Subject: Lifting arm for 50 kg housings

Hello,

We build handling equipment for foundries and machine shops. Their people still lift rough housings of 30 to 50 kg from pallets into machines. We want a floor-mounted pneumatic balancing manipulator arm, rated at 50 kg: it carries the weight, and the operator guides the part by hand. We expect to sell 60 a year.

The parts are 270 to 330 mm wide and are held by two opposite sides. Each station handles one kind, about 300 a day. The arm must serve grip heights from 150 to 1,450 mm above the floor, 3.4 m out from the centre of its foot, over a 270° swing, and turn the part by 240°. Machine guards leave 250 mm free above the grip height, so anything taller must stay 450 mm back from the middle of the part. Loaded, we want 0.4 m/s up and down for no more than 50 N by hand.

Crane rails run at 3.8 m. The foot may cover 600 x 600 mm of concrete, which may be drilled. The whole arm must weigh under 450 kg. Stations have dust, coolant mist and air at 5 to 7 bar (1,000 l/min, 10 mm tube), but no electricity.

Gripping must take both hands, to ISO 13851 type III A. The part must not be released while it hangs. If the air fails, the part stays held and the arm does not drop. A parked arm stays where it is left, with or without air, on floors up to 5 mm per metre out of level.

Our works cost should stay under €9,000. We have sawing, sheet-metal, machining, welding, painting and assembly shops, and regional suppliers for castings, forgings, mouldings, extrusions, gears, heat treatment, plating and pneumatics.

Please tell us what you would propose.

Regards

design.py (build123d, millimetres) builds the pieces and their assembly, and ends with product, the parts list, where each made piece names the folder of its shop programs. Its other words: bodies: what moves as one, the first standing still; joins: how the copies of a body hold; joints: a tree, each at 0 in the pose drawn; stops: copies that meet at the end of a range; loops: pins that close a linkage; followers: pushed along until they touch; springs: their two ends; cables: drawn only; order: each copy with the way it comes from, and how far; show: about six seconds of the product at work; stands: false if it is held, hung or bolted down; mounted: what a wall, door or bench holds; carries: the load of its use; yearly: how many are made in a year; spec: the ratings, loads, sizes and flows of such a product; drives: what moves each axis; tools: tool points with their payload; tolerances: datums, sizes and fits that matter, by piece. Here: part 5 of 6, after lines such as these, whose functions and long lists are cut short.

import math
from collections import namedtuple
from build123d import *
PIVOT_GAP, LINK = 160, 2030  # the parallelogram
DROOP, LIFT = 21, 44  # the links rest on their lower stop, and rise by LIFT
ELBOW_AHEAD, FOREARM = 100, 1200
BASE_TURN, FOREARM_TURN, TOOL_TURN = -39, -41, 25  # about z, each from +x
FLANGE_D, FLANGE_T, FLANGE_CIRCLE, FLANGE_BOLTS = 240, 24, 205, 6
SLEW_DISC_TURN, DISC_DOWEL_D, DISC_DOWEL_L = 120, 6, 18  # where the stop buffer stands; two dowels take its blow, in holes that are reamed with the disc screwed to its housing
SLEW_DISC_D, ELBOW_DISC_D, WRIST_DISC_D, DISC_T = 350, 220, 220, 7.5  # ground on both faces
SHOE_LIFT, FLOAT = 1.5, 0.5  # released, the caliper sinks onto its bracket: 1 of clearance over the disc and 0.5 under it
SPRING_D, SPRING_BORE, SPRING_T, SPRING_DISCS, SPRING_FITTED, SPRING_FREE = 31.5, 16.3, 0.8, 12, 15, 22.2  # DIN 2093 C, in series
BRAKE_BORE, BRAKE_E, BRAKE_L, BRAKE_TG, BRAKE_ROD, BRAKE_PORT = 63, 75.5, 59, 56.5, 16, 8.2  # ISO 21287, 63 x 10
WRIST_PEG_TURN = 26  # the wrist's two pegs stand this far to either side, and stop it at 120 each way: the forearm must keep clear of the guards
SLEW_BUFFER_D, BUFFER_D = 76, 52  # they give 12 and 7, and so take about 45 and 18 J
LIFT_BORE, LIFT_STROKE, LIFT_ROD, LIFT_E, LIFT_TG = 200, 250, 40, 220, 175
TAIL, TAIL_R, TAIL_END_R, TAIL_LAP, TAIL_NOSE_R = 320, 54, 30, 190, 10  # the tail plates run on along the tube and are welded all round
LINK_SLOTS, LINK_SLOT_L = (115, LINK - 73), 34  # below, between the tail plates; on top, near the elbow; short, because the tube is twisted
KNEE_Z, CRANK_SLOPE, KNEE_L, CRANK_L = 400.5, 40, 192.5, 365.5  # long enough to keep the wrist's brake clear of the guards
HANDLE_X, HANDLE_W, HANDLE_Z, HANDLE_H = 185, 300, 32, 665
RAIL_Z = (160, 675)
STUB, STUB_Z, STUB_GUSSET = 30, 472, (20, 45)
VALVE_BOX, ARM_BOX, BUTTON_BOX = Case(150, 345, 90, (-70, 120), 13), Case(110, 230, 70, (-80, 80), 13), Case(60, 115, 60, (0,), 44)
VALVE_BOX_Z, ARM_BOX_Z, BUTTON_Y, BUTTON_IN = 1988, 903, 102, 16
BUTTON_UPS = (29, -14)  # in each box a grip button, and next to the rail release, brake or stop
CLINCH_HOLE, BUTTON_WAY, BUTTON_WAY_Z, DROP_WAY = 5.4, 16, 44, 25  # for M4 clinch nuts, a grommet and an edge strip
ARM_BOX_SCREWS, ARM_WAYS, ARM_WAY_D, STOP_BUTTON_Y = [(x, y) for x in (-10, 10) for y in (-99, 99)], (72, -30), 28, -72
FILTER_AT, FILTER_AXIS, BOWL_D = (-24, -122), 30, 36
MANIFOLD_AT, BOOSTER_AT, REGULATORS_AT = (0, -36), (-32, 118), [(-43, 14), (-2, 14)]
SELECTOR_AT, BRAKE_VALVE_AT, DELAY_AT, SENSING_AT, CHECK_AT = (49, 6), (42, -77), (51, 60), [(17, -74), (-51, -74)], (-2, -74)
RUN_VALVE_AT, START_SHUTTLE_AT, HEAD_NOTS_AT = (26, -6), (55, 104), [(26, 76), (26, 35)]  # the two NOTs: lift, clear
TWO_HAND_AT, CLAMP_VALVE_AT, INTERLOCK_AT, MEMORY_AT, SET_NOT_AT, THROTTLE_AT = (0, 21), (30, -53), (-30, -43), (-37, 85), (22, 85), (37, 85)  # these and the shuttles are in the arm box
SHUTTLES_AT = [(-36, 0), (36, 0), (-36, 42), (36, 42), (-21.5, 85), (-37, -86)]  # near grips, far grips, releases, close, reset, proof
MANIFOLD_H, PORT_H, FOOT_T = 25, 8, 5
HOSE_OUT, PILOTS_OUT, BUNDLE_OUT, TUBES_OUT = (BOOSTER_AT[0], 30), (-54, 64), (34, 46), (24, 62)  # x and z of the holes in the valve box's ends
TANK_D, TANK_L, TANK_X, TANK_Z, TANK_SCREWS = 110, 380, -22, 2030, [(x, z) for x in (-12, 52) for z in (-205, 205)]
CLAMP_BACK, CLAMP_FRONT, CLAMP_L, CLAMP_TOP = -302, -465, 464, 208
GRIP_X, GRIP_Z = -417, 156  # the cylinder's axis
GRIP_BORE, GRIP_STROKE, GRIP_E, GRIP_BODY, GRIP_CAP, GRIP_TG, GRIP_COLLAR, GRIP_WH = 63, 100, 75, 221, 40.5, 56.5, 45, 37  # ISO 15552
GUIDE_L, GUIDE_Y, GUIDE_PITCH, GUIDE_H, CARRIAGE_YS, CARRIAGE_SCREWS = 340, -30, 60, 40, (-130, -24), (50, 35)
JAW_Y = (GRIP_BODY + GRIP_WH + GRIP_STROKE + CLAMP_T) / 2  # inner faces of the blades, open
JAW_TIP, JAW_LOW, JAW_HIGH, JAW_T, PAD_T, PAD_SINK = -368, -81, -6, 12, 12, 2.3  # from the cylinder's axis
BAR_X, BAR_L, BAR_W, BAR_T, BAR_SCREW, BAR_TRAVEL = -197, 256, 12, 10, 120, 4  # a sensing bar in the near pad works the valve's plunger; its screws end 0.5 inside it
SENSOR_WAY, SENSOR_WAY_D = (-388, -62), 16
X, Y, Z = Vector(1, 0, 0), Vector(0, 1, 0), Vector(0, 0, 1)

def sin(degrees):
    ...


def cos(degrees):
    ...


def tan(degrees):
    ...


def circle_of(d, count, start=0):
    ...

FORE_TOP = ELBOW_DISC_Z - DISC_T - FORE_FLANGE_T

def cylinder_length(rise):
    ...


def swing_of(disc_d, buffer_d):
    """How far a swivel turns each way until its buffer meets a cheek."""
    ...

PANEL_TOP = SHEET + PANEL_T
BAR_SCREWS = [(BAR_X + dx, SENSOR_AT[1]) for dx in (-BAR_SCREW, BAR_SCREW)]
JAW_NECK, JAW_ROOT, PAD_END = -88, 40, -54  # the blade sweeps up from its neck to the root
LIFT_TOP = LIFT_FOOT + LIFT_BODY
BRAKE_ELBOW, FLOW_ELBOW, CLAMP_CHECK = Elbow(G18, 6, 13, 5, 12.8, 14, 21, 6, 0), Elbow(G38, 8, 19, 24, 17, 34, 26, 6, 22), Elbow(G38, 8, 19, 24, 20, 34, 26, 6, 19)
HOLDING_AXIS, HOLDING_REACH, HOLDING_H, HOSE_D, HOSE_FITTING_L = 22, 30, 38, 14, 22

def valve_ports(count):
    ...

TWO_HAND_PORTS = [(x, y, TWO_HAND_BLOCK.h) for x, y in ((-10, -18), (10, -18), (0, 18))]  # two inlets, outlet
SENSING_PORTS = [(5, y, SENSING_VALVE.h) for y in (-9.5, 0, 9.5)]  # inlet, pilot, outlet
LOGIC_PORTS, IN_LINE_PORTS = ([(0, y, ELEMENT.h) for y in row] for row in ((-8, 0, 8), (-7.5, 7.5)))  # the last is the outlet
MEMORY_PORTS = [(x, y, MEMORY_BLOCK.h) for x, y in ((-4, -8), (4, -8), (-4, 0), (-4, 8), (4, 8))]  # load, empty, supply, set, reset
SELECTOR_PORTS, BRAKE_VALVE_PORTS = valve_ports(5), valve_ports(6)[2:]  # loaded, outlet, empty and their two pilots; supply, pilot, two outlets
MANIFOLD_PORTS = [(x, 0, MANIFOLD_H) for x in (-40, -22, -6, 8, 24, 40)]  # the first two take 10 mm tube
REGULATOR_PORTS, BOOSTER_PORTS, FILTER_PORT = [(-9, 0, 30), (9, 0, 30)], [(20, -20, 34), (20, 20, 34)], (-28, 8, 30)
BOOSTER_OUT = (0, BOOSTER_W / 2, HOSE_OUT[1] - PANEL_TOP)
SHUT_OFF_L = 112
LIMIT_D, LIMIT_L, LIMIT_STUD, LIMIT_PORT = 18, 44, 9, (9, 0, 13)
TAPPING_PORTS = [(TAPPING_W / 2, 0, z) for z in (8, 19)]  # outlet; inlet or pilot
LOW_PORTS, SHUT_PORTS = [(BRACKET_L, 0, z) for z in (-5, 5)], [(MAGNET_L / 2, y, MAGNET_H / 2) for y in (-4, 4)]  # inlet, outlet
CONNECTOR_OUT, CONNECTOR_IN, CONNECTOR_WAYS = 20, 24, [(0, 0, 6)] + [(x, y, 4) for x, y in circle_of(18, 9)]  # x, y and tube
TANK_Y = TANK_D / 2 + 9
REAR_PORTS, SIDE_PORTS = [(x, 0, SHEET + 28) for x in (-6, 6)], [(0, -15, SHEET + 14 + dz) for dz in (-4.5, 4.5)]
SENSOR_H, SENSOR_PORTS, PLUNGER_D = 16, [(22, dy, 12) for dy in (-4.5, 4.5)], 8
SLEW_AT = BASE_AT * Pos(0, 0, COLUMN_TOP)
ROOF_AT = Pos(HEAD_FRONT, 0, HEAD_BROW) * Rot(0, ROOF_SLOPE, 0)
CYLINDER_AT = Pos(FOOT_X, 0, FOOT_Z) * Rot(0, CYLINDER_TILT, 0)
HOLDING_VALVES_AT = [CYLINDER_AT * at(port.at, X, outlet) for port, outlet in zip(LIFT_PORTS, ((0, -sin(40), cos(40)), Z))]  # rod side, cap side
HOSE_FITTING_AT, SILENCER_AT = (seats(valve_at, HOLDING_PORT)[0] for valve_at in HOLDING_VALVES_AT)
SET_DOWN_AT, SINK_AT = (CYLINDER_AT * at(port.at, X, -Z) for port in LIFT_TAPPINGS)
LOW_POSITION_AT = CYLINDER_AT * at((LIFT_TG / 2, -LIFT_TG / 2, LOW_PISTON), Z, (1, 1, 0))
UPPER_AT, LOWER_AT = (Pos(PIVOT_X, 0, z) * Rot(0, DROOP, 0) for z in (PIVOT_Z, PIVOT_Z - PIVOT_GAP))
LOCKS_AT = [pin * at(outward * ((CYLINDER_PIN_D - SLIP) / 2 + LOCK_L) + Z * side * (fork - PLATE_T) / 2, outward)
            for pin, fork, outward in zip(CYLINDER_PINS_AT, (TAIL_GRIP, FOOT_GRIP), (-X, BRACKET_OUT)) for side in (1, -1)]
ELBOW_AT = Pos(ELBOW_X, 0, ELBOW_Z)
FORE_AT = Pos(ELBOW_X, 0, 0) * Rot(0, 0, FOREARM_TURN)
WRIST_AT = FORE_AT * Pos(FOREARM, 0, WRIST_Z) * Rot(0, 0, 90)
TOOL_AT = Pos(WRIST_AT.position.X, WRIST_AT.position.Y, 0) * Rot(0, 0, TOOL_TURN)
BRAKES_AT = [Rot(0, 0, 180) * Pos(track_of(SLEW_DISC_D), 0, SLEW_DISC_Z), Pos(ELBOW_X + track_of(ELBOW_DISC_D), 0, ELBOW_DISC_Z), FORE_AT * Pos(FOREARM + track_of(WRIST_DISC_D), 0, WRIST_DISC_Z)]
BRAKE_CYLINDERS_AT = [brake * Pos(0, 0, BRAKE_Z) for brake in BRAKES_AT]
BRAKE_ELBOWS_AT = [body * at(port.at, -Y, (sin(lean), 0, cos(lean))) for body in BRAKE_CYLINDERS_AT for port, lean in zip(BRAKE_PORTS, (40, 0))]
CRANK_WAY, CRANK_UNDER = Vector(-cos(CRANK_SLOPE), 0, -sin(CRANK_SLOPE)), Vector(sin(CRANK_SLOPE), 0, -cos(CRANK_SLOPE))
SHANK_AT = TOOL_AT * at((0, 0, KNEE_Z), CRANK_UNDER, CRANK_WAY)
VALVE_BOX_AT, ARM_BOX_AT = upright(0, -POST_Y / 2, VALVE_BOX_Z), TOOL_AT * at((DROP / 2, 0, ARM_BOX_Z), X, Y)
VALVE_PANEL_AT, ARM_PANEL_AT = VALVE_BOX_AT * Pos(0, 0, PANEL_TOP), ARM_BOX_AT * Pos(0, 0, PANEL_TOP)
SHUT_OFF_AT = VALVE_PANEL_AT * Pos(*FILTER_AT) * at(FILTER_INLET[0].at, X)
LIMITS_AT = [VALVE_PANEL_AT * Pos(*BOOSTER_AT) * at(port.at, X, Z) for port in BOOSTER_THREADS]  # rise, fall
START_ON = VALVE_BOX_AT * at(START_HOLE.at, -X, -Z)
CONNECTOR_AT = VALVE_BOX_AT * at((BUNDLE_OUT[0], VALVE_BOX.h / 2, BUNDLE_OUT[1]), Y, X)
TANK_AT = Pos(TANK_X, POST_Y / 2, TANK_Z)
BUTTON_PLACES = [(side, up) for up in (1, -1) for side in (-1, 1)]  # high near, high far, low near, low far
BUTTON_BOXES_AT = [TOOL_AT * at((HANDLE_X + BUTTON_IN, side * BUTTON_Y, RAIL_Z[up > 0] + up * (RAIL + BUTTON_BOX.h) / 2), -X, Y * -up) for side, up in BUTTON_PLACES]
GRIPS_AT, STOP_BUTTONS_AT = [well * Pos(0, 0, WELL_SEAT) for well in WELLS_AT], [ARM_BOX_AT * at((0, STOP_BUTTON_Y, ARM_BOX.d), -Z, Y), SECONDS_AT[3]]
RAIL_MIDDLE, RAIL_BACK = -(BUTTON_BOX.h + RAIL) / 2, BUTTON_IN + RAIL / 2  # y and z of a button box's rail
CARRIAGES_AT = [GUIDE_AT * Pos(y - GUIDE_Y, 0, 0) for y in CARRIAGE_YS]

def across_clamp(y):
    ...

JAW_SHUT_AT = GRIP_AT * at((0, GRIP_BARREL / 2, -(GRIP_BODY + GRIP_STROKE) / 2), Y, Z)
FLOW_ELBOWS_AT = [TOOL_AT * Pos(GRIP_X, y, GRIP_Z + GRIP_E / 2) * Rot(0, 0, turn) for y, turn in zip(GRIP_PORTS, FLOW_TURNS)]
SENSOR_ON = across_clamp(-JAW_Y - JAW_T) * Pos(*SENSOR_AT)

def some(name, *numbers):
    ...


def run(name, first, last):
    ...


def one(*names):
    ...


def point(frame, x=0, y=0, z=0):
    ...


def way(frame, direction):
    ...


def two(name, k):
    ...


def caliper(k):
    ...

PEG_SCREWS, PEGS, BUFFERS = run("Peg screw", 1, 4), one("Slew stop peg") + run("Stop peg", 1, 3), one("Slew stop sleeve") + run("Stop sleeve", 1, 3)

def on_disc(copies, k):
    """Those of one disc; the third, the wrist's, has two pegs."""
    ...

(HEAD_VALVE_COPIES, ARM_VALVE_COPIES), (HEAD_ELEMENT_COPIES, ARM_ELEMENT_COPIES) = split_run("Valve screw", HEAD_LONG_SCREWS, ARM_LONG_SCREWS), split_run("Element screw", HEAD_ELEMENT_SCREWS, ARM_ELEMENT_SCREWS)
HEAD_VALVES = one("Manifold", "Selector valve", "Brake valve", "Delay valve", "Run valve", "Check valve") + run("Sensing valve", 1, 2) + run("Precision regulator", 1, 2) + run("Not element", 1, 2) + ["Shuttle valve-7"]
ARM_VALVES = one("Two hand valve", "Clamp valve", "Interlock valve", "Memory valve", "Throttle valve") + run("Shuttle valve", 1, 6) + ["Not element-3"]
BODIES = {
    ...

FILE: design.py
    "jaw": one("Jaw carrier", "Clamp cylinder rod", "Rod washer", "Sleeve nut", "Ball seat", "Jaw blade", "Jaw rib", "Near pad", "Part present valve") + run("Guide carriage", 1, 2) + run("Carriage screw", 1, 8)
    + run("Pad screw", 1, 8) + run("Near jaw screw", 1, 4) + run("Sensor screw", 1, 2),
    "sensing bar": one("Sensing bar") + run("Bar screw", 1, 2),
    "plunger": one("Part present plunger"),
    **{f"{joint} caliper": caliper(k) for k, joint in enumerate(("slew", "elbow", "wrist"), 1)},
    **{f"{joint} shoe": some("Brake shoe", k) + some("Shoe spacer", k) + some("Brake lining", k) + some("Brake cylinder rod", k) for k, joint in enumerate(("slew", "elbow", "wrist"), 1)},
}


def joined(kind, firsts, seconds):
    return [[a, b, kind] for a in firsts for b in seconds]


def paired(kind, firsts, seconds):
    return [[a, b, kind] for a, b in zip(firsts, seconds)]


JOINS = (

    joined("weld", one("Column"), one("Base plate", "Column flange")) + joined("weld", run("Base gusset", 1, 4), one("Column", "Base plate")) + joined("weld", one("Slew housing"), one("Housing flange"))
    + joined("weld", run("Column gusset", 1, 6), one("Column", "Column flange")) + joined("weld", run("Housing gusset", 1, 6), one("Slew housing", "Housing flange")) + joined("weld", one("Slew spindle"), one("Spindle flange"))
    + joined("weld", one("Post"), one("Post flange", "Floor block")) + joined("weld", run("Post gusset", 1, 4) + run("Cylinder bracket", 1, 2), one("Post", "Post flange"))
    + joined("weld", one("Hood strip"), run("Hood cheek", 1, 2))
    + joined("weld", one("Upper link"), run("Link boss", 1, 2)) + joined("weld", run("Tail plate", 1, 2), one("Link boss", "Upper link") + run("Stop bar", 1, 2)) + joined("weld", one("Lower link"), run("Link boss", 3, 4))
    + joined("weld", one("Elbow housing"), run("Elbow plate", 1, 2) + one("Elbow brake bracket")) + joined("weld", one("Wrist housing"), one("Forearm", "Wrist brake bracket"))
    + joined("weld", one("Forearm"), one("Forearm end", "Forearm flange")) + joined("weld", run("Small gusset", 1, 2), one("Forearm", "Forearm flange"))
    + joined("weld", one("Drop tube"), one("Drop flange", "Knee")) + joined("weld", run("Small gusset", 3, 6), one("Drop tube", "Drop flange")) + joined("weld", one("Shank"), one("Knee", "Shank end"))
    + joined("weld", run("Hanger post", 1, 2), one("Slew brake bracket"))
    + [pair for k, joint in enumerate(("Slew", "Elbow", "Wrist"), 1) for pair in joined("weld", some("Stop cheek", 2 * k - 1, 2 * k), one(f"{joint} brake bracket"))]
    + joined("weld", one("Handle stub"), one("Handle plate", "Handle spine")) + joined("weld", run("Stub gusset", 1, 2), one("Handle plate", "Handle stub"))
    + joined("weld", some("Stub gusset", 3), one("Handle spine", "Handle stub"))
    + [pair for k in range(1, 5) for pair in joined("weld", some("Button well", k) + two("Button box ear", k), some("Button box tray", k))]
    + joined("weld", run("Handle rail", 1, 2), one("Handle spine") + run("Handle grip", 1, 2))
    + joined("weld", one("Clamp back") + run("Clamp rib", 1, 2), one("Clamp end", "Near clamp end")) + joined("weld", one("Clamp back"), run("Clamp rib", 1, 2) + run("Clamp lug", 1, 2))
    + paired("weld", run("Jaw blade", 1, 2), run("Jaw rib", 1, 2))
    + [pair for joint in ("Slew", "Elbow", "Wrist") for pair in joined("press", one(f"{joint} housing"), run(f"{joint} bearing outer ring", 1, 2) + run(f"{joint} seal", 1, 1 + (joint == "Slew")))
       + joined("press", one(f"{joint} spindle"), run(f"{joint} bearing inner ring", 1, 2))]
    + paired("press", some("Link boss", 1, 1, 2, 2, 3, 3, 4, 4), run("Roller bearing outer ring", 1, 4) + run("Ball bearing outer ring", 1, 4))
    + joined("press", run("Plate dowel", 1, 4), one("Floor block")) + joined("press", run("Disc dowel", 1, 2), one("Slew housing")) + paired("press", BUFFERS, PEGS)
    + joined("press", run("Lid nut", 1, 4), one("Valve box tray")) + joined("press", run("Lid nut", 5, 8), one("Arm box tray"))
    + [pair for k in range(1, 5) for pair in joined("press", some("Lid nut", 7 + 2 * k, 8 + 2 * k), some("Button box tray", k))]
    + [pair for k in (1, 2) for pair in joined("crimp", run("Button box nut", 4 * k - 3, 4 * k), some("Handle rail", k)) + joined("snap", two("Rail grommet", k), some("Handle rail", k))]
    + paired("clamp", one("Low position valve", "Jaw shut valve"), one("Lift cylinder barrel", "Clamp cylinder body"))
    + paired("snap", run("Button grommet", 1, 4) + one("Sensor grommet", "Shank slot trim"), run("Button box tray", 1, 4) + one("Clamp cover", "Shank"))
    + paired("press", some("Handle grip", 1, 2, 1, 2), run("Tube plug", 1, 4))
    + paired("glue", run("Brake lining", 1, 6), run("Brake shoe", 1, 3) + run("Brake anvil", 1, 3)) + paired("glue", one("Lower stop pad", "Upper stop pad"), one("Lower stop bolt", "Upper stop bolt"))
    + paired("snap", run("Cap grommet", 1, 2), run("Bearing cap", 1, 2)) + joined("snap", run("Box grommet", 1, 3), one("Valve box tray"))
    + joined("snap", run("Link slot trim", 1, 2), one("Upper link")) + joined("snap", one("Forearm slot trim"), one("Forearm")) + joined("snap", run("Drop tube trim", 1, 2), one("Drop tube"))
    + joined("snap", run("Tail circlip", 1, 2), one("Tail pin")) + joined("snap", run("Foot circlip", 1, 2), one("Foot pin"))
)


def swivel_range(disc_d, buffer_d, as_drawn, peg_turn=0):
    return [round(side * (swing_of(disc_d, buffer_d) - peg_turn) - as_drawn, 2) for side in (-1, 1)]


SWIVELS = [("slew", "base", "head", SLEW_AT, swivel_range(SLEW_DISC_D, SLEW_BUFFER_D, -BASE_TURN - SLEW_DISC_TURN)),
           ("elbow", "elbow block", "forearm", ELBOW_AT, swivel_range(ELBOW_DISC_D, BUFFER_D, FOREARM_TURN)),
           ("wrist", "forearm", "drop arm", WRIST_AT, swivel_range(WRIST_DISC_D, BUFFER_D, TOOL_TURN - FOREARM_TURN - 180, WRIST_PEG_TURN))]
CALIPERS = list(zip(("slew", "elbow", "wrist"), ("head", "elbow block", "forearm"), BRAKE_CYLINDERS_AT))
ACROSS, UP = [0, -1, 0], [0, 0, 1]
JOINTS = [
    *[{"name": name, "type": "hinge", "on": on, "moves": moves, "at": point(frame), "axis": UP, "range": span, "after": {f"{name} brake": SHOE_LIFT},
       "holds_by": [f"Brake lining-{k}", f"{name.title()} disc-1"]} for k, (name, on, moves, frame, span) in enumerate(SWIVELS, 1)],
    {"name": "lift", "type": "hinge", "on": "head", "moves": "upper link", "at": point(UPPER_AT), "axis": ACROSS, "range": [0, LIFT]},
    {"name": "level", "type": "hinge", "on": "upper link", "moves": "elbow block", "at": point(UPPER_AT, LINK), "axis": ACROSS, "range": [-LIFT, 0]},
    {"name": "lower pivot", "type": "hinge", "on": "head", "moves": "lower link", "at": point(LOWER_AT), "axis": ACROSS, "range": [0, LIFT]},
    {"name": "cylinder foot", "type": "hinge", "on": "head", "moves": "cylinder", "at": point(CYLINDER_AT), "axis": ACROSS},  # the tail only rocks it to and fro by 2.4 degrees
    {"name": "stroke", "type": "slide", "on": "cylinder", "moves": "piston", "at": point(CYLINDER_AT, z=LIFT_TOP), "axis": way(CYLINDER_AT, -Z), "range": [0, round(cylinder_length(0) - cylinder_length(LIFT), 2)]},
    {"name": "clamp", "type": "slide", "on": "drop arm", "moves": "jaw", "at": point(CARRIAGES_AT[0], z=GUIDE_H), "axis": way(TOOL_AT, Y), "range": [0, GRIP_STROKE]},
    {"name": "sensing", "type": "slide", "on": "jaw", "moves": "sensing bar", "at": point(across_clamp(-JAW_Y), *BAR_SCREWS[0]), "axis": way(TOOL_AT, -Y), "range": [0, BAR_TRAVEL], "holds_by": "load"},
    {"name": "plunger", "type": "slide", "on": "jaw", "moves": "plunger", "at": point(SENSOR_ON), "axis": way(TOOL_AT, -Y), "range": [0, BAR_TRAVEL]},
    *[{"name": f"{name} float", "type": "slide", "on": on, "moves": f"{name} caliper", "at": point(frame, -BRAKE_TG / 2), "axis": UP, "range": [-FLOAT, 0]} for name, on, frame in CALIPERS],
    *[{"name": f"{name} brake", "type": "slide", "on": f"{name} caliper", "moves": f"{name} shoe", "at": point(frame), "axis": UP, "range": [0, SHOE_LIFT]} for name, _, frame in CALIPERS],
]
FOLLOWERS = [{"joint": f"{name} float", "between": [f"Brake lining-{k}", f"{name.title()} disc-1"], "toward": -1} for k, (name, *_) in enumerate(CALIPERS, 1)]
FOLLOWERS += [{"joint": "plunger", "between": one("Part present plunger", "Sensing bar"), "toward": -1}]  # the valve's own spring holds the bar out
SPRINGS = [{"copy": f"Brake spring-{k}", "from": [f"{name} shoe", point(frame, z=-SPRING_FITTED)], "to": [f"{name} caliper", point(frame)]} for k, (name, _, frame) in enumerate(CALIPERS, 1)]
STOPS = [{"joint": name, "at": end, "between": [buffer, f"Stop cheek-{cheek}"]} for k, (name, *_, span) in enumerate(SWIVELS, 1)
         for end, buffer, cheek in zip(span, 2 * on_disc(BUFFERS, k), (1, 2) if name == "slew" else (2 * k, 2 * k - 1))]
STOPS += [{"joint": "sensing", "at": end, "between": [copy, "Jaw blade-1"]} for end, copy in ((0, "Bar screw-1"), (BAR_TRAVEL, "Sensing bar-1"))]
STOPS += [{"joint": f"{name} brake", "at": SHOE_LIFT, "between": [f"Brake cylinder rod-{k}", f"Brake cylinder body-{k}"]} for k, (name, *_) in enumerate(CALIPERS, 1)]
STOPS += [{"joint": "lift", "at": end, "between": [f"Stop bar-{k}", f"{pad_name} stop pad-1"]} for end, k, pad_name in ((0, 1, "Lower"), (LIFT, 2, "Upper"))]


def force(bore, rod, bar):
    return round(bar / 10 * math.pi / 4 * (bore**2 - rod**2))


# Rated at 5 bar, peak at 6. The lift cylinder pulls on the tail, and balances the rated load at 3.3 bar.
# The clamp pulls shut with 1400 N: at a friction of 0.6, its dry polyurethane pads hold 3.4 times the rated load if it is centred on them, and 2.5 times at 45 off centre.
# A brake clamps with 2180 N, and with its springs' 620 N when there is no air: 285 and 80 N m at the slew, 170 and 49 N m at elbow and wrist.
DRIVES = [
    {"joint": "lift", "by": one("Lift cylinder barrel", "Lift cylinder rod"), "rated": round(force(LIFT_BORE, LIFT_ROD, 5) * TAIL * cos(LIFT / 2) / 1000),
     "peak": round(force(LIFT_BORE, LIFT_ROD, 6) * TAIL * cos(LIFT / 2) / 1000), "speed": 12},
    {"joint": "clamp", "by": one("Clamp cylinder body", "Clamp cylinder rod"), "rated": force(GRIP_BORE, 20, 5), "peak": force(GRIP_BORE, 20, 6), "speed": 100},
    *[{"joint": f"{name} brake", "by": some("Brake cylinder body", k) + some("Brake cylinder rod", k), "rated": force(BRAKE_BORE, 0, 5), "peak": force(BRAKE_BORE, 0, 6), "speed": 20}
      for k, name in enumerate(("slew", "elbow", "wrist"), 1)],
]


# ---------------------------------------------------------------- order of assembly
WORLD = Pos()


def put(copies, direction=None, travel=60, frame=WORLD):
    return {"put": copies, **({"from": way(frame, direction), "travel": travel} if direction is not None else {})}


def led(copies, frame, *moves):
    return {"put": copies, "path": [way(frame, move) for move in moves]}


def group(name, *steps):
    return {"group": name, "steps": list(steps)}


def from_both_sides(near, far, travel=60, frame=WORLD):
    return [put(near, -Y, travel, frame), put(far, Y, travel, frame)]


def sideways(name, first, frame, lift, start):
    """A flange's bolts or nuts, which come in from outside and then along their axes."""
    return [led(some(name, k), frame, lift, Vector(x, y)) for k, (x, y) in enumerate(circle_of(FLANGE_CIRCLE, FLANGE_BOLTS, start), first)]


def radially(name):
    return [put(some(name, k), Vector(*out), 50, SLEW_AT) for k, out in enumerate(circle_of(2, FLANGE_BOLTS), 1)]


def rings(name, k):
    return some(f"{name} bearing outer ring", k) + some(f"{name} bearing inner ring", k)


def pivot_bearing_steps(kind, first_pivot):
    return [put(rings(kind, 2), Y), put(rings(kind, 4), Y), put(some("Inner spacer", first_pivot, first_pivot + 1), -Y, 110), put(rings(kind, 1), -Y), put(rings(kind, 3), -Y)]


def shoe_steps(k):
    return [put(two("Stop cheek", k), -Z, 30),
            group(f"shoe {k}", put(some("Brake cylinder body", k) + some("Brake cylinder rod", k)), put(two("Brake fitting", k), -Y, 30, BRAKES_AT[k - 1]), put(some("Shoe spacer", k), -Z, 40), put(some("Brake spring", k), -Z, 40),
                  put(some("Brake shoe", k), -Z, 40), put(some("Brake lining", k), -Z, 20), put(two("Guide pin", k), -Z, 20), put(two("Brake cylinder screw", k), Z, 80)),
            put([f"@shoe {k}"], Z, 45)]


def anvil_steps(k):
    return [group(f"anvil {k}", put(some("Brake anvil", k)), put(some("Brake lining", k + 3), Z)), put([f"@anvil {k}"], X, 80, BRAKES_AT[k - 1]),
            put(some("Anvil shim", k), X, 30, BRAKES_AT[k - 1]), put(two("Anvil screw", k), Z, 90)]


def hanging_swivel_steps(joint, k, frame):
    return [*shoe_steps(k), put(some("Grease nipple", k), X, 20, frame), put(rings(joint, 1), -Z), put(one(f"{joint} seal"), -Z, 20), put(one(f"{joint} spindle"), -Z, 200), put(rings(joint, 2), Z),
            put(one(f"{joint} tab washer"), Z), put(one(f"{joint} locknut"), Z), put(some("Bearing cap", k - 1), Z, 20), put(run("Cap screw", 4 * k - 7, 4 * k - 4), Z, 20), put(some("Cap grommet", k - 1), Z, 20)]


def disc_steps(joint, k, direction, travel):
    return [group(f"disc {k}", put(one(f"{joint} disc")), put(on_disc(PEGS, k), Z, 20), put(on_disc(PEG_SCREWS, k), -Z, 30), put(on_disc(BUFFERS, k), Z, 20)), put([f"@disc {k}"], direction, travel)]


def nut_steps(first, count, frame):
    return [put(run("Lid nut", first, first + count - 1), X, 10, frame), put(run("Lid nut", first + count, first + 2 * count - 1), -X, 10, frame)]


def lid_steps(lid_copy, first, count, frame):
    return [put(lid_copy, Z, 100, frame), put(run("Lid screw", first, first + count - 1), -X, 15, frame), put(run("Lid screw", first + count, first + 2 * count - 1), X, 15, frame)]


def button_box_steps(k):
    """The open box goes on its rail, and is piped there."""
    frame = BUTTON_BOXES_AT[k - 1]
    head, block = (("Release button-1", "Button valve-1"), ("Brake switch-1", "Button valve-2"), ("Release button-2", "Button valve-3"), ("Stop button-2", "Low stop valve-1"))[k - 1]
    return [put(two("Button box nut", k) + some("Rail grommet", k), Z, 20, frame),
            group(f"button box {k}", put(some("Button box tray", k)), put(some("Button well", k), -Z, 40, frame), put(two("Button box ear", k), -Y, 15, frame), *nut_steps(7 + 2 * k, 1, frame),
                  put(some("Button grommet", k), -Y, 15, frame), put(some("Grip valve", k) + [block], Z, 70, frame), put(some("Push button", k) + [head], -Z, 75, frame)),
            put([f"@button box {k}"], Y, 30, frame), put(two("Button box screw", k), Z, 25, frame)]


def jaw_steps(k, pad_name, inward):
    return group(f"jaw {k}", put(some("Jaw blade", k)), put(some("Jaw rib", k), -inward, 30, TOOL_AT), put(one(pad_name), inward, 20, TOOL_AT), put(run("Pad screw", 8 * k - 7, 8 * k), inward, 25, TOOL_AT))


ORDER = [
    put(one("Base plate")), put(one("Column"), Z), put(run("Base gusset", 1, 4), Z), put(one("Column flange"), Z), *radially("Column gusset"), put(run("Levelling screw", 1, 4), Z, 30),
    group("slew unit", put(one("Slew housing")), put(one("Housing flange"), -Z), *radially("Housing gusset"),
          put(rings("Slew", 2), Z), put(some("Slew seal", 2), Z, 20), *disc_steps("Slew", 1, Z, 80), put(run("Disc dowel", 1, 2) + run("Disc screw", 1, 6), Z, 30), put(one("Grease nipple"), Y, 20, SLEW_AT),
          group("slew spindle", put(one("Slew spindle")), put(one("Spindle flange"), Z, 40)), put(["@slew spindle"], Z, 260),
          put(rings("Slew", 1), -Z, 80), put(one("Seal ring"), -Z), put(one("Slew seal"), -Z, 40), put(one("Slew tab washer"), -Z, 30), put(one("Slew locknut"), -Z, 30)),
    put(["@slew unit"], Z), *sideways("Flange bolt", 1, SLEW_AT, Z * 66, 30), *sideways("Flange nut", 1, SLEW_AT, Z * -20, 30),
    group("post", put(one("Post flange")), put(one("Post"), Z), put(run("Post gusset", 1, 4), Z), put(run("Cylinder bracket", 1, 2), Z), put(one("Floor block"), Z),
          *from_both_sides(run("Plate dowel", 1, 2), run("Plate dowel", 3, 4), 20)),
    put(["@post"], Z), *sideways("Flange bolt", 7, WORLD, Z * 150, 0), *sideways("Flange nut", 7, WORLD, Z * -18, 0),
    group("slew brake", put(one("Slew brake bracket")), put(run("Hanger post", 1, 2), Z), *shoe_steps(1), *anvil_steps(1)), put(["@slew brake"], -X, 120), put(run("Hanger screw", 1, 2), Z, 100),
    put(some("Stop nut", 2), Z, 20), put(one("Upper stop bolt", "Upper stop pad"), Z, 60),
    put(one("Far head plate"), Y), put(run("Floor screw", 6, 10), Y, 40), put(one("Tie bar"), -Y), put(some("Head plate screw", 8), Y, 30),
    put(some("Link pin", 1, 3), -Y), put(some("End washer", 2, 6), Y, 20), put(some("Pin screw", 2, 6), Y, 30), put(some("Outer spacer", 2, 6), -Y, 140),
    group("lower link", put(one("Lower link")), put(some("Link boss", 3), -X, 60, LOWER_AT), put(some("Link boss", 4), X, 60, LOWER_AT), *pivot_bearing_steps("Ball", 3)), put(["@lower link"], -Y, 140),
    group("upper link", put(one("Upper link")), put(some("Link boss", 1), -X, 60, UPPER_AT), put(some("Link boss", 2), X, 60, UPPER_AT), put(some("Tail plate", 2), Y), put(run("Stop bar", 1, 2), -Y, 30),
          put(some("Tail plate", 1), -Y), *pivot_bearing_steps("Roller", 1), put(one("Link slot trim"), -Z, 20, UPPER_AT), put(some("Link slot trim", 2), Z, 20, UPPER_AT)),
    put(["@upper link"], -Y, 140),
    put(some("Outer spacer", 1, 5), -Y, 30), put(one("Near head plate"), -Y), put(run("Floor screw", 1, 5), -Y, 40), put(some("Head plate screw", 4), -Y, 30), put(some("End washer", 1, 5), -Y, 20), put(some("Pin screw", 1, 5), -Y, 30),
    group("roof", put(one("Roof bar")), put(some("Stop nut", 1), -Z, 20, ROOF_AT), put(one("Lower stop bolt", "Lower stop pad"), -Z, 60, ROOF_AT)), put(["@roof"], Z, 120, ROOF_AT),
    *from_both_sides(run("Head plate screw", 1, 3), run("Head plate screw", 5, 7), 30),
    group("lift cylinder", put(one("Lift cylinder barrel", "Lift cylinder rod")), put(one("Rod jam nut"), Z, 80, CYLINDER_AT), put(one("Rod eye"), Z, 60, CYLINDER_AT),
          put(run("Holding valve", 1, 2) + one("Set down valve", "Sink valve"), X, 25, CYLINDER_AT), put(one("Hose fitting"), Z, 20, HOSE_FITTING_AT), put(one("Silencer"), Z, 20, SILENCER_AT),
          put(one("Low position valve"), X, 30, LOW_POSITION_AT)),
    put(["@lift cylinder"], -X, 300), put(run("Eye spacer", 1, 2), -X, 60), put(one("Tail pin", "Foot pin"), -Y, 120), *from_both_sides(one("Tail circlip", "Foot circlip"), ["Tail circlip-2", "Foot circlip-2"], 15),
    put(run("Pin lock screw", 1, 2), Z, 20, LOCKS_AT[0]), put(run("Pin lock screw", 3, 4), Z, 20, LOCKS_AT[2]),
    group("elbow block", put(one("Elbow housing")), *from_both_sides(some("Elbow plate", 1), some("Elbow plate", 2)), put(one("Elbow brake bracket"), X), *hanging_swivel_steps("Elbow", 2, ELBOW_AT)),
    put(["@elbow block"], X, 120), put(some("Outer spacer", 3, 4, 7, 8), -X, 90), put(some("Link pin", 2, 4), -Y, 150),
    *from_both_sides(some("End washer", 3, 7), some("End washer", 4, 8), 20), *from_both_sides(some("Pin screw", 3, 7), some("Pin screw", 4, 8), 30),
    *disc_steps("Elbow", 2, -Z, 30), *anvil_steps(2),
    group("forearm", put(one("Forearm")), put(one("Forearm end"), -X, 20, FORE_AT), put(one("Forearm flange"), Z), put(run("Small gusset", 1, 2), -Z), put(one("Wrist housing"), X, 60, FORE_AT),
          put(one("Wrist brake bracket"), X, 60, FORE_AT), *hanging_swivel_steps("Wrist", 3, WRIST_AT), put(one("Forearm slot trim"), Z, 20)), put(["@forearm"], -Z), put(run("Forearm screw", 1, 4), -Z),
    *disc_steps("Wrist", 3, -Z, 30), *anvil_steps(3),
    group("drop arm", put(one("Drop tube")), put(one("Drop flange"), Z), put(run("Small gusset", 3, 6), -Z), put(one("Knee"), CRANK_WAY, 60, TOOL_AT), put(one("Shank"), CRANK_WAY, 60, TOOL_AT),
          put(one("Shank end"), CRANK_WAY, 60, TOOL_AT), put(one("Shank slot trim"), -Z, 20, SHANK_AT), put(run("Drop tube trim", 1, 2), X, 20, TOOL_AT)),
    put(["@drop arm"], -Z, 30), put(run("Drop arm screw", 1, 4), -Z, 40),
    group("clamp", put(one("Clamp back")), put(one("Clamp end", "Near clamp end"), -X, 30, TOOL_AT), put(run("Clamp rib", 1, 2), -X, 160, TOOL_AT), put(run("Clamp lug", 1, 2), X, 30, TOOL_AT),
          group("jaw drive", put(one("Guide rail")), put(some("Guide carriage", 1), -Y, 130, TOOL_AT), put(some("Guide carriage", 2), Y, 230, TOOL_AT), put(one("Jaw carrier"), -X, 30, TOOL_AT),
                put(run("Carriage screw", 1, 8), -X, 40, TOOL_AT), group("clamp cylinder", put(one("Clamp cylinder body", "Clamp cylinder rod")), put(one("Jaw shut valve"), Z, 20), put(one("Rod washer"), -Y, 40, TOOL_AT)),
                put(["@clamp cylinder"], Y, 50, TOOL_AT), put(one("Ball seat"), -Y, 30, TOOL_AT), put(one("Sleeve nut"), -Y, 40, TOOL_AT), jaw_steps(1, "Near pad", Y), put(["@jaw 1"], -Y, 40, TOOL_AT),
                put(run("Near jaw screw", 1, 4), -Y, 30, TOOL_AT), put(one("Sensing bar"), Y, 20, TOOL_AT), put(run("Bar screw", 1, 2), -Y, 30, TOOL_AT),
                put(one("Part present valve", "Part present plunger"), -Y, 40, TOOL_AT), put(run("Sensor screw", 1, 2), -Y, 30, TOOL_AT), jaw_steps(2, "Far pad", -Y), put(["@jaw 2"], Y, 30, TOOL_AT)),
          put(["@jaw drive"], -X, 170, TOOL_AT), put(run("Rail screw", 1, 6), X, 30, TOOL_AT), put(run("Far jaw screw", 1, 4), Y, 50, TOOL_AT),
          put(one("Clamp cover"), Z, 110), put(one("Sensor grommet"), Z, 20), put(run("Clamp cover screw", 1, 4), Z, 20), put(one("Flow control", "Clamp check valve"), Z, 40)),
    put(["@clamp"], -X, 120, TOOL_AT), put(one("Clamping lever"), -Y, 30, TOOL_AT), put(one("Upper clamp bolt", "Clamp bolt"), -Y, 90, TOOL_AT), put(run("Clamp nut", 1, 2), Y, 30, TOOL_AT),
    group("handle", put(one("Handle spine")), put(some("Handle rail", 1), Z), put(some("Handle rail", 2), -Z), *from_both_sides(some("Handle grip", 1), some("Handle grip", 2), 30, TOOL_AT),
          put(one("Handle stub"), -X, 30, TOOL_AT), put(one("Handle plate"), -X, 30, TOOL_AT), put(some("Stub gusset", 1), Z), put(some("Stub gusset", 2, 3), -Z),
          put(run("Tube plug", 1, 2), Z, 20), put(run("Tube plug", 3, 4), -Z, 20), *[step for k in range(1, 5) for step in button_box_steps(k)]),
    put(["@handle"], X, 60, TOOL_AT), put(one("Strap plate"), -X, 30, TOOL_AT), put(run("Strap screw", 1, 4), -X, 75, TOOL_AT),
    *[step for k, frame in enumerate(BUTTON_BOXES_AT, 1) for step in lid_steps(some("Button box lid", k), 7 + 2 * k, 1, frame)],
    group("arm box", put(one("Arm box tray")), *nut_steps(5, 2, ARM_BOX_AT), put(one("Arm valve plate"), Z, 80, ARM_BOX_AT),
          put(ARM_VALVES, Z, 70, ARM_BOX_AT), put(ARM_VALVE_COPIES + ARM_ELEMENT_COPIES, Z, 70, ARM_BOX_AT)),
    put(["@arm box"], Z, 30, ARM_BOX_AT), put(run("Arm box screw", 1, 4), Z, 70, ARM_BOX_AT),
    group("arm box lid", put(one("Arm box lid")), put(one("Stop valve"), -Z, 70, ARM_BOX_AT), put(one("Stop button"), Z, 25, ARM_BOX_AT)), *lid_steps(["@arm box lid"], 5, 2, ARM_BOX_AT),
    put(one("Air receiver"), Y), put(run("Receiver screw", 1, 4), Y, 30), put(one("Safety valve"), Z, 20),
    group("valve box", put(one("Valve box tray")), *nut_steps(1, 2, VALVE_BOX_AT)), put(["@valve box"], -Y), put(one("Head valve plate"), -Y, 100), put(run("Valve box screw", 1, 4), -Y, 100), led(one("Filter regulator"), WORLD, Z * 52, Y * -100),
    put(one("Tube connector") + some("Box grommet", 1, 3), Z, 40), led(one("Connector nut"), WORLD, Z * -24, Y * -80),
    group("booster", put(one("Volume booster")), put(one("Rise limit valve", "Fall limit valve"), X, 20)), put(["@booster"], -Y, 100),
    put(HEAD_VALVES, -Y, 100), put(HEAD_VALVE_COPIES + HEAD_ELEMENT_COPIES + run("Foot screw", 1, 8), -Y, 100),
    put(one("Shut off valve"), X, 100), put(some("Box grommet", 2), -Z, 20),
    group("valve box lid", put(one("Valve box lid")), put(one("Start valve"), -X, 40), put(some("Push button", 5), X, 25)), *lid_steps(["@valve box lid"], 1, 2, VALVE_BOX_AT),
    *from_both_sides(one("Near jacket"), one("Far jacket"), 130), *from_both_sides(run("Jacket screw", 1, 2), run("Jacket screw", 3, 4), 20),
    group("hood", put(one("Hood strip")), *from_both_sides(some("Hood cheek", 1), some("Hood cheek", 2), 20)), put(["@hood"], Z, 450), put(run("Hood screw", 1, 4), Z, 20, ROOF_AT),
]


# ---------------------------------------------------------------- air lines
def via(body, frame, *corners):
    """Corners of a route that move with this body. A fourth number is that bend's own radius."""
    return [(body, (frame * Pos(*tuple(c)[:3])).position, *tuple(c)[3:]) for c in corners]


def hose(d, *parts):
    """Straight from corner to corner, and bent there to three diameters unless the corner says otherwise."""
    corners = [corner for part in parts for corner in part]
    ways = [(b[1] - a[1]).normalized() for a, b in zip(corners, corners[1:])]
    through = [(*corners[0][:2], ways[0])]
    for (body, place, *own), before, after in zip(corners[1:], ways, ways[1:]):
        radius, half = (own or [3.1 * d])[0], before.get_angle(after) / 2
        if half > 0.5:
            crown = place + (after - before).normalized() * radius * (1 / cos(half) - 1)
            through += [(body, place - before * radius * tan(half), before), (body, crown, (before + after).normalized()), (body, place + after * radius * tan(half), after)]
    through.append((*corners[-1][:2], ways[-1]))
    return {"d": d, "finish": "black rubber", "through": [[body, [round(v, 2) for v in place], [round(v, 4) for v in heading]] for body, place, heading in through]}


def ports_of(origin, ports):
    """The mouths of a unit's push-in fittings, over its valve plate."""
    return [(origin[0] + x, origin[1] + y, z + PORT_H) for x, y, z in ports]


def mouth_of(unit_at, port, along, frame, run_in=0):
    """The mouth of a push-in fitting, or a point in front of it, seen from the frame."""
    return tuple((frame.inverse() * unit_at * Pos(Vector(port) + along * (PORT_H + run_in))).position)


def into_port(body, unit_at, port, along, run_in):
    return via(body, WORLD, *[mouth_of(unit_at, port, along, WORLD, out) for out in (run_in, 0)])


def rising(port, level):
    return [port, (*port[:2], level)]


def into(body, fitting_at, fitting, run_in, *radius):
    return via(body, fitting_at, (fitting.reach + run_in, 0, fitting.axis, *radius), (fitting.reach, 0, fitting.axis))


def in_valve_box(*corners):
    return via("head", VALVE_PANEL_AT, *corners)


def in_arm_box(*corners):
    return via("drop arm", ARM_PANEL_AT, *corners)


def on_tool(*corners):
    return via("drop arm", TOOL_AT, *corners)


SUPPLY, BOOSTER, CHECK = ports_of(MANIFOLD_AT, MANIFOLD_PORTS), ports_of(BOOSTER_AT, BOOSTER_PORTS), ports_of(CHECK_AT, IN_LINE_PORTS)
EMPTY, LOADED = (ports_of(place, REGULATOR_PORTS) for place in REGULATORS_AT)
SELECTOR, BRAKING, RISE_LIMIT = ports_of(SELECTOR_AT, SELECTOR_PORTS), ports_of(BRAKE_VALVE_AT, BRAKE_VALVE_PORTS), mouth_of(LIMITS_AT[0], LIMIT_PORT, X, VALVE_PANEL_AT)
SUPPLY_SENSE, HOSE_SENSE, DELAY, INTERLOCK = (ports_of(place, SENSING_PORTS) for place in (*SENSING_AT, DELAY_AT, INTERLOCK_AT))
LIFT_NOT, CLEAR_NOT, RUN, RESTART = (ports_of(place, LOGIC_PORTS) for place in (*HEAD_NOTS_AT, RUN_VALVE_AT, START_SHUTTLE_AT))
NEAR_GRIPS, FAR_GRIPS, RELEASES, CLOSE, RESET, PROOF, SET_NOT = (ports_of(place, LOGIC_PORTS) for place in (*SHUTTLES_AT, SET_NOT_AT))
MEMORY, CLAMP_THROTTLE = ports_of(MEMORY_AT, MEMORY_PORTS), ports_of(THROTTLE_AT, IN_LINE_PORTS)
TWO_HAND, CLAMPING = ports_of(TWO_HAND_AT, TWO_HAND_PORTS), ports_of(CLAMP_VALVE_AT, valve_ports(5))  # closing, opening, pilots to open and to close, supply
LEVELS, ARM_LEVELS, MAIN_LEVEL = (52, 58, 64, 70, 76), (38, 42, 47, 51, 55), 73  # at which the tubes cross a valve plate
WAY_Z = ARM_BOX_Z + ARM_WAYS[1]
BUNDLE_D, BUNDLE_R, BUNDLE_END = 18, 55, ARM_BOX_Z + 130
FORE_RUN = FORE_TOP - 45
SPLIT = (-326, 0, 232)  # where the clamp's sleeve ends


def jumper(d, start, end, level):
    return hose(d, in_valve_box(*rising(start, LEVELS[level]), *rising(end, LEVELS[level])[::-1]))


def arm_jumper(d, start, end, level):
    return hose(d, in_arm_box(*rising(start, ARM_LEVELS[level]), *rising(end, ARM_LEVELS[level])[::-1]))


def main_jumper(start, end):
    return hose(10, in_valve_box(start, (*start[:2], MAIN_LEVEL, 30), (*end[:2], MAIN_LEVEL, 30), end))


def to_connector(port, k, level):
    dx, dz, d = CONNECTOR_WAYS[k]
    x, z = BUNDLE_OUT[0] + dx, BUNDLE_OUT[1] - PANEL_TOP - dz
    return hose(d, in_valve_box(*rising(port, LEVELS[level]), (x, 112, LEVELS[level]), (x, 138, z), (x, VALVE_BOX.h / 2 - CONNECTOR_IN, z)))


def up_to_cylinder(d, port, level, k, height, *onward):
    """Over the booster and out of the valve box's top, beside the post."""
    dx, dz = [(0, 0), *circle_of(11, 5)][k]
    x, z = PILOTS_OUT[0] + dx, PILOTS_OUT[1] - PANEL_TOP + dz
    return hose(d, in_valve_box(*rising(port, LEVELS[level]), (x, 128, LEVELS[level]), (x, 156, z), (x, height - VALVE_BOX_Z, z)), *onward)


def from_start_valve(j, port):
    x, y, z = mouth_of(START_ON, SIDE_PORTS[j], -Y, VALVE_PANEL_AT)
    return hose(4, in_valve_box((x, y, z), (x, -44, z), *rising(port, z)[::-1]))


def into_pilot(k):
    return via("cylinder", HOLDING_VALVES_AT[k], *[(0, 0, HOLDING_H + PORT_H + out) for out in (14, 0)])


def down_and_round(port, k, level, height):
    """Out of the valve box's floor, and round the front of the post to its far side."""
    dx, dz = circle_of(10, 4, 90)[k]
    x, z = TUBES_OUT[0] + dx, TUBES_OUT[1] - PANEL_TOP + dz
    return (in_valve_box(*rising(port, LEVELS[level]), (x, -122, LEVELS[level]), (x, -156, z), (x, height - VALVE_BOX_Z, z, 30))
            + via("head", WORLD, (128, -72, height, 60), (128, 72, height, 60), (30, 118, height, 60)))


def to_elbow_brake(side, fitting_at):
    x, y = LINK_SLOTS[1] - 10, 4 * side
    return hose(6, via("upper link", UPPER_AT, (LINK - 260, y, 8), (x, y, 8), (x, y, 42), (x - 4, y - 20, 80)),
                via("elbow block", ELBOW_AT, (-52, y - 26, 316 + 6 * side, 62), (90 + 22 * side, -50, 226, 110)), into("elbow caliper", fitting_at, BRAKE_ELBOW, 46, 36))


def to_wrist_brake(side, fitting_at):
    y = 13.5 * side
    return hose(6, via("forearm", FORE_AT, (FOREARM - 260, y, FORE_RUN), (FOREARM - 126, y, FORE_RUN), (FOREARM - 122, y, FORE_TOP + 40, 100), (FOREARM - 66, y - 12, FORE_TOP + 146 + 5 * side, 62),
                        (FOREARM + 42 + 20 * side, -50, FORE_TOP + 130 + 5 * side, 70)), into("wrist caliper", fitting_at, BRAKE_ELBOW, 40, 24))


def lead(port, level):
    return rising(port, ARM_LEVELS[level])


def stop_lead(j):
    """From the stop valve in the arm box's lid."""
    x, y, z = mouth_of(STOP_BUTTONS_AT[0], SIDE_PORTS[j], -Y, ARM_PANEL_AT)
    return [(x, y, z), (-44, y, z), (-44, -34, z)]


def from_bundle(d, corners, dx, dy):
    y = ARM_WAYS[0] + dx
    return hose(d, on_tool((dx, dy, BUNDLE_END), (dx, dy, ARM_BOX_Z + y)), in_arm_box((dy, y, corners[-1][2]), *corners[::-1]))


def down_the_drop_tube(corners, x, y, dz):
    """From the arm box or, without corners in it, straight from the bundle's end."""
    return in_arm_box(*corners, (y, ARM_WAYS[1] + dz, corners[-1][2])) + on_tool((x, y, WAY_Z + dz)) if corners else on_tool((-6, y / 2, BUNDLE_END))


def over_button(j):
    """Over the second valve of a button box, and down into its feed or its outlet."""
    (x, _, z), level = REAR_PORTS[j], BUTTON_BOX.d - 7
    return [(x, -32, level), (x, BUTTON_UPS[1], level), (x, BUTTON_UPS[1], z + PORT_H)]


def into_grip_valve(k, j):
    return into_port("drop arm", GRIPS_AT[k], SIDE_PORTS[j], -Y, 6)


def to_buttons(k, j, corners):
    """A box's feed, its grip signal or its second signal: through the stub, the spine and a rail, past the rivet nuts, and out of the rail's back into the box."""
    (side, up), across, (dx, dy, deep) = BUTTON_PLACES[k], 4.1 * (j - 1), ((-2.1, 1.2, 12.7), (0, -2.4, 10.7), (2.1, 1.2, 8.7))[j]
    y, x, rise, z, box = 3 * side, HANDLE_X + across, up * (4.6 - across / 2), BUTTON_WAY_Z - dy, BUTTON_BOXES_AT[k]
    inside = via("drop arm", box, (dx, -32, z), (dx, -20, 42)) + into_grip_valve(k, 0) if j == 1 else via("drop arm", box, (dx, -50, z), *over_button(j > 0))
    return hose(4, down_the_drop_tube(corners, 6 + rise, y, -rise), on_tool((6 + rise, y, STUB_Z + rise), (x, y, STUB_Z + rise), (x, y, RAIL_Z[up > 0])),
                via("drop arm", box, (dx, RAIL_MIDDLE + dy, deep), (dx, RAIL_MIDDLE + dy, z)), inside)


def grip_feed(k):
    """Teed from the box's feed; in the box with the stop, from that valve's outlet."""
    return hose(4, via("drop arm", BUTTON_BOXES_AT[k], over_button(BUTTON_PLACES[k] == (1, -1))[0]), into_grip_valve(k, 1))

def to_sensor(side):
    x, z = SENSOR_WAY[0] + 2.5 * side, CLAMP_TOP - 7
    mouth = Vector(mouth_of(SENSOR_ON, SENSOR_PORTS[side > 0], X, TOOL_AT))
    return hose(4, on_tool((SPLIT[0], -2.5, SPLIT[2] - 2.5 * side), (x + 8, -12, SPLIT[2]), (x, SENSOR_WAY[1] + 6, SPLIT[2]), (x, SENSOR_WAY[1] - 2, z), (x - 8, -105, z)),
                via("jaw", TOOL_AT, (x - 8, mouth.Y - 1, z), (CLAMP_FRONT + 12 - 3 * side, mouth.Y - 1, z - 4 * side - 4), (CLAMP_FRONT + 12 - 3 * side, mouth.Y - 1, mouth.Z), mouth))


def to_jaw_shut_valve(j, *corners):
    """Under the clamp's cover, and along the top of the cylinder."""
    return hose(4, on_tool(*corners, (GRIP_X + 22 - 4 * j, 20, CLAMP_TOP - 9)), into_port("drop arm", JAW_SHUT_AT, SHUT_PORTS[j], X, 24))


def coil():
    """The spare length of the supply hose, on the floor."""
    return [(760 + (400 + 7 * k) * cos(150 + 60 * k), -230 + (310 + 5 * k) * sin(150 + 60 * k), 5 + 11 * (4 < k < 9), 240) for k in range(13)]


# The machine runs on air alone: it has no electric part and no board. The supply is 5 to 7 bar, 900 l/min at most.
#   Supply: hand slide valve > filter-regulator, set to 5 bar > manifold > regulators and booster. A check valve guards the 3 litre receiver,
#   which feeds only the brakes, the clamp and the logic; nothing on it bleeds.
#   Balance: the empty (2.3 bar) and loaded (3.3 bar) regulators > selector > booster > 14 x 11 hose > holding valve > rod side. At full speed that way costs the hand about 20 N.
#   Overspeed: the limit valves in the booster's supply and exhaust shut at 0.6 m/s loaded, 0.8 empty, and at any step of the set pressure. A wrong pressure, or a part that is
#   too light or too heavy, then moves the arm at 0.13 m/s, 0.25 at the most. Filling for a gripped part takes 1 s near the floor and 4 s at the top.
#   Run line: proof (a grip that the interlock valve confirms, or the memory on empty) > low stop > arm box stop > far buttons, and > sensing valves for the supply (4 bar)
#   and the hose (1.5 bar) > run valve > pilots of both holding valves. Only the start button switches the run valve on; it then holds itself.
#   Stop, a failing supply, a burst hose, a lost part or a failed tube of the part's signal vents the line, and the holding valves shut both sides of the lift cylinder until the next Start.
#   Every way out of the cylinder ends at a valve that is screwed into its cap. Stop also sets the brakes, and the grip stays.
#   The arm then stands on trapped air, not on a lock: a part lost at mid stroke lets it spring up by about 350 and settle lower.
#   Brakes: the brake switch pilots the brake valve, which lifts the three shoes against their springs until the pistons are home.
#   Clear: the near buttons, and so grip and release, get air only while the run valve is on and the low position valve is off: with the jaws 25 or more over their lowest place.
#   Grip: a near and a far grip button > two-hand block > clamp valve > throttle > check valve in the cylinder's port. The jaw stops if a button is let go.
#   The check valve keeps the grip if a tube or the supply fails; only the opening line pilots it open.
#   Load: the interlock valve passes the sensing bar's signal once the closing line has 4 bar, and sets the memory valve, which shifts the selector and keeps the clamp valve closing.
#   Memory valve and selector are detented, and stay where they are without air. Only the opening signal or the jaw shut valve resets them, and either overrides the setting:
#   a jaw in the last 5 of its stroke holds nothing, whatever touches the bar. Parts are 255 to 345 wide.
#   Release, while its button is held: the rod side's holding valve shuts, and the sink valve lets that side down through its throttle to the empty regulator.
#   A hanging part sinks at 100 mm/s, and its weight keeps 2.8 to 3.3 bar in the cylinder. Under 2.45 bar the set-down valve starts the delay valve, which opens the clamp
#   after 2 s without a break; the dips of an arm that is still swinging last 0.7 s at the most. The pressures are set for one part of 25 to 50 kg.
#   Service: shut the slide valve, take off the far jacket, hold the sink valve's button until the arm lies on its stop, and lift the knob of the receiver's safety valve.
#   The 18 mm sleeve holds the 6 mm supply and nine 4 mm tubes: load, empty, release, open, run, clear, brake call, and both brake lines.
#   The clamp's sleeve holds its two 6 mm lines and three 4 mm tubes: supply, part present and jaw shut.
BUTTON_LINES = [((), lead(NEAR_GRIPS[0], 1), lead(RELEASES[0], 3)), ((), lead(FAR_GRIPS[0], 1), ()),
                ((), lead(NEAR_GRIPS[1], 2), lead(RELEASES[1], 4)), (lead(PROOF[2], 0), lead(FAR_GRIPS[1], 2), stop_lead(0))]
CABLES = [
    hose(10, via("head", SHUT_OFF_AT, (0, 0, SHUT_OFF_L), (0, 0, SHUT_OFF_L + 62, 70)), via("head", WORLD, (250, -90, 1560, 500)), via("base", WORLD, (300, -60, 900, 900), (400, 160, 5, 150), *coil())),
    # supply
    main_jumper(ports_of(FILTER_AT, [FILTER_PORT])[0], SUPPLY[0]), main_jumper(SUPPLY[1], RISE_LIMIT), jumper(4, SUPPLY[2], EMPTY[0], 1), jumper(4, SUPPLY[3], LOADED[0], 1),
    jumper(6, SUPPLY[4], CHECK[0], 2), jumper(6, CHECK[1], BRAKING[0], 1), to_connector(CHECK[1], 0, 1), from_bundle(6, lead(CLAMPING[4], 4), 0, 0), arm_jumper(4, CLAMPING[4], MEMORY[2], 4),
    hose(6, down_and_round(BRAKING[0], 0, 3, 1772), via("head", TANK_AT, (0, TANK_Y, 1772 - TANK_Z), (0, TANK_Y, -TANK_L / 2 - PORT_H))),
    # balance
    jumper(4, EMPTY[1], SELECTOR[2], 2), jumper(4, LOADED[1], SELECTOR[0], 1), jumper(4, SELECTOR[1], BOOSTER[0], 2), to_connector(SELECTOR[3], 9, 2), to_connector(SELECTOR[4], 1, 2),
    hose(HOSE_D, in_valve_box(Vector(*BOOSTER_AT) + BOOSTER_OUT + Y * PORT_H, (BOOSTER_AT[0], 214, BOOSTER_OUT[2]), (BOOSTER_AT[0] + 64, 304, 82)),
         via("cylinder", HOSE_FITTING_AT, (0, 0, HOSE_FITTING_L + 50), (0, 0, HOSE_FITTING_L))),
    # run line
    arm_jumper(4, INTERLOCK[2], PROOF[0], 4), arm_jumper(4, MEMORY[1], PROOF[1], 2), from_bundle(4, stop_lead(1), -3.6, -3.6), to_connector(SUPPLY_SENSE[0], 6, 2),
    jumper(4, SUPPLY[5], SUPPLY_SENSE[1], 0), jumper(4, SUPPLY_SENSE[2], HOSE_SENSE[0], 0), jumper(4, BOOSTER[1], HOSE_SENSE[1], 1), jumper(4, HOSE_SENSE[2], RUN[0], 0),
    from_start_valve(1, RUN[0]), from_start_valve(0, RESTART[0]), jumper(4, RUN[2], RESTART[1], 1), jumper(4, RESTART[2], RUN[1], 3), jumper(4, RUN[2], LIFT_NOT[0], 0),
    up_to_cylinder(4, LIFT_NOT[2], 2, 1, 2218, into_pilot(0)), hose(4, down_and_round(RUN[2], 3, 1, 1782), via("head", WORLD, (-56, 70, 1782)), into_pilot(1)),
    # clear
    jumper(4, RUN[2], CLEAR_NOT[0], 0), to_connector(CLEAR_NOT[2], 5, 0),
    *[up_to_cylinder(4, port, 0, k, height, into_port("cylinder", LOW_POSITION_AT, mouth, X, 18)) for port, k, height, mouth in zip((CLEAR_NOT[0], CLEAR_NOT[1]), (4, 3), (2180, 2186), LOW_PORTS)],
    # release
    from_bundle(4, lead(RELEASES[2], 3), 3.6, -3.6), to_connector(DELAY[0], 2, 0), jumper(4, DELAY[0], LIFT_NOT[1], 1), to_connector(DELAY[2], 3, 0), from_bundle(4, lead(CLAMPING[2], 3), -3.6, 3.6),
    up_to_cylinder(4, LIFT_NOT[1], 3, 5, 2178, into_port("cylinder", SINK_AT, TAPPING_PORTS[1], X, 24)), up_to_cylinder(6, EMPTY[1], 1, 0, 2183, into_port("cylinder", SINK_AT, TAPPING_PORTS[0], X, 20)),
    up_to_cylinder(4, DELAY[1], 3, 2, 2190, into_port("cylinder", SET_DOWN_AT, TAPPING_PORTS[0], X, 14)),
    hose(4, into_port("cylinder", SINK_AT, TAPPING_PORTS[1], X, 14)[::-1], into_port("cylinder", SET_DOWN_AT, TAPPING_PORTS[1], X, 14)),
    # brakes
    to_connector(BRAKING[1], 8, 4), to_connector(BRAKING[2], 7, 3), to_connector(BRAKING[3], 4, 2),
    *[hose(6, down_and_round(BRAKING[2 + j], 1 + j, 1, 1752 + 10 * j), via("head", WORLD, (-130 - 70 * (1 - j), 106, 1740 + 10 * j, 40)), into("slew caliper", BRAKE_ELBOWS_AT[j], BRAKE_ELBOW, 34)) for j in (0, 1)],
    hose(BUNDLE_D, via("head", CONNECTOR_AT, (0, 0, CONNECTOR_OUT), (0, 0, 86, BUNDLE_R)), via("head", WORLD, (222, -112, 2218, 56)), via("lower link", WORLD, (212, -124, 2352, BUNDLE_R)),
         via("upper link", UPPER_AT, (LINK_SLOTS[0], 0, -100, BUNDLE_R), (LINK_SLOTS[0], 0, 19, BUNDLE_R), (LINK - 68, 0, -19, BUNDLE_R), (LINK - 68, 0, 108, BUNDLE_R)), via("elbow block", ELBOW_AT, (0, 0, 320, BUNDLE_R)),
         via("forearm", FORE_AT, (0, 0, FORE_RUN, BUNDLE_R), (FOREARM - 112, 0, FORE_RUN, BUNDLE_R), (FOREARM - 112, 0, FORE_TOP + 68, BUNDLE_R), (FOREARM, 0, FORE_TOP + 68, BUNDLE_R)), on_tool((0, 0, BUNDLE_END))),
    *[to_elbow_brake(side, fitting) for side, fitting in zip((1, -1), BRAKE_ELBOWS_AT[2:4])], *[to_wrist_brake(side, fitting) for side, fitting in zip((1, -1), BRAKE_ELBOWS_AT[4:])],
    # grip
    *[to_buttons(k, j, corners) for k, lines in enumerate(BUTTON_LINES) for j, corners in enumerate(lines)], *[grip_feed(k) for k in range(4)],
    arm_jumper(4, NEAR_GRIPS[2], TWO_HAND[0], 2), arm_jumper(4, FAR_GRIPS[2], TWO_HAND[1], 2), arm_jumper(4, TWO_HAND[2], CLOSE[0], 2), arm_jumper(4, CLOSE[2], CLAMPING[3], 3),
    arm_jumper(6, CLAMPING[0], CLAMP_THROTTLE[0], 4),
    # load
    arm_jumper(4, CLAMP_THROTTLE[1], INTERLOCK[1], 4), arm_jumper(4, INTERLOCK[2], SET_NOT[0], 3), arm_jumper(4, SET_NOT[2], MEMORY[3], 1), arm_jumper(4, CLAMPING[2], RESET[0], 2),
    arm_jumper(4, RESET[2], SET_NOT[1], 0), arm_jumper(4, SET_NOT[1], MEMORY[4], 2), arm_jumper(4, MEMORY[0], CLOSE[1], 1), from_bundle(4, lead(MEMORY[0], 3), 3.6, 3.6), from_bundle(4, lead(MEMORY[1], 1), 0, -7),
    *[hose(d, down_the_drop_tube(corners, -12 + dx, y, dz), on_tool((-12 + dx, y / 3, WAY_Z - 90)))
      for d, corners, dx, y, dz in ((6, lead(CLAMP_THROTTLE[1], 4), -2, -8, 2), (6, lead(CLAMPING[1], 4), -2, 8, 2), (4, lead(INTERLOCK[0], 2), 3, -8.5, -3.5), (4, (), 3, 8.5, -3.5), (4, lead(RESET[1], 3), -4, 0, 7))],
    hose(16, on_tool((-12, 0, WAY_Z - 90), (-9, 0, KNEE_Z + 2)), via("drop arm", SHANK_AT, (217.5, 0, 6)), on_tool((-270, 0, 282), SPLIT)),
    hose(6, on_tool((SPLIT[0], 3, SPLIT[2] + 2), (-352, 8, 220), (-382, 80, 222, 60)), into("drop arm", FLOW_ELBOWS_AT[0], FLOW_ELBOW, 24, 40)),
    hose(6, on_tool((SPLIT[0], 3, SPLIT[2] - 3), (-364, -4, 216), (-374, -98, 220, 28)), into("drop arm", FLOW_ELBOWS_AT[1], CLAMP_CHECK, 60, 28)),
    hose(4, on_tool((-367, 44, 224), (-380, 28, 262)), via("drop arm", FLOW_ELBOWS_AT[1], *[(0, 0, CLAMP_CHECK.axis + CLAMP_CHECK.needle + out) for out in (16, 0)])),
    to_sensor(-1), to_sensor(1), to_jaw_shut_valve(0, (SENSOR_WAY[0] - 5, SENSOR_WAY[1] - 16, CLAMP_TOP - 7)),
    to_jaw_shut_valve(1, (SPLIT[0], -5.5, SPLIT[2]), (SENSOR_WAY[0] + 14, -14, SPLIT[2] - 5), (SENSOR_WAY[0], SENSOR_WAY[1] + 2.6, SPLIT[2] - 5), (SENSOR_WAY[0], SENSOR_WAY[1] + 2.6, CLAMP_TOP - 11)),
]


def air_flow(mouth, room, bore):
    """From a fitting's mouth into the room that it fills."""
    return {"of": "air", "bar": 6, "in": mouth, "out": room, "bore": bore}


BRAKES = [f"{name} brake" for name in ("slew", "elbow", "wrist")]
TOOL_POINT = point(TOOL_AT, GRIP_X + (JAW_TIP + JAW_NECK) / 2, GRIP_STROKE / 2, GRIP_Z + (JAW_LOW + JAW_HIGH) / 2)
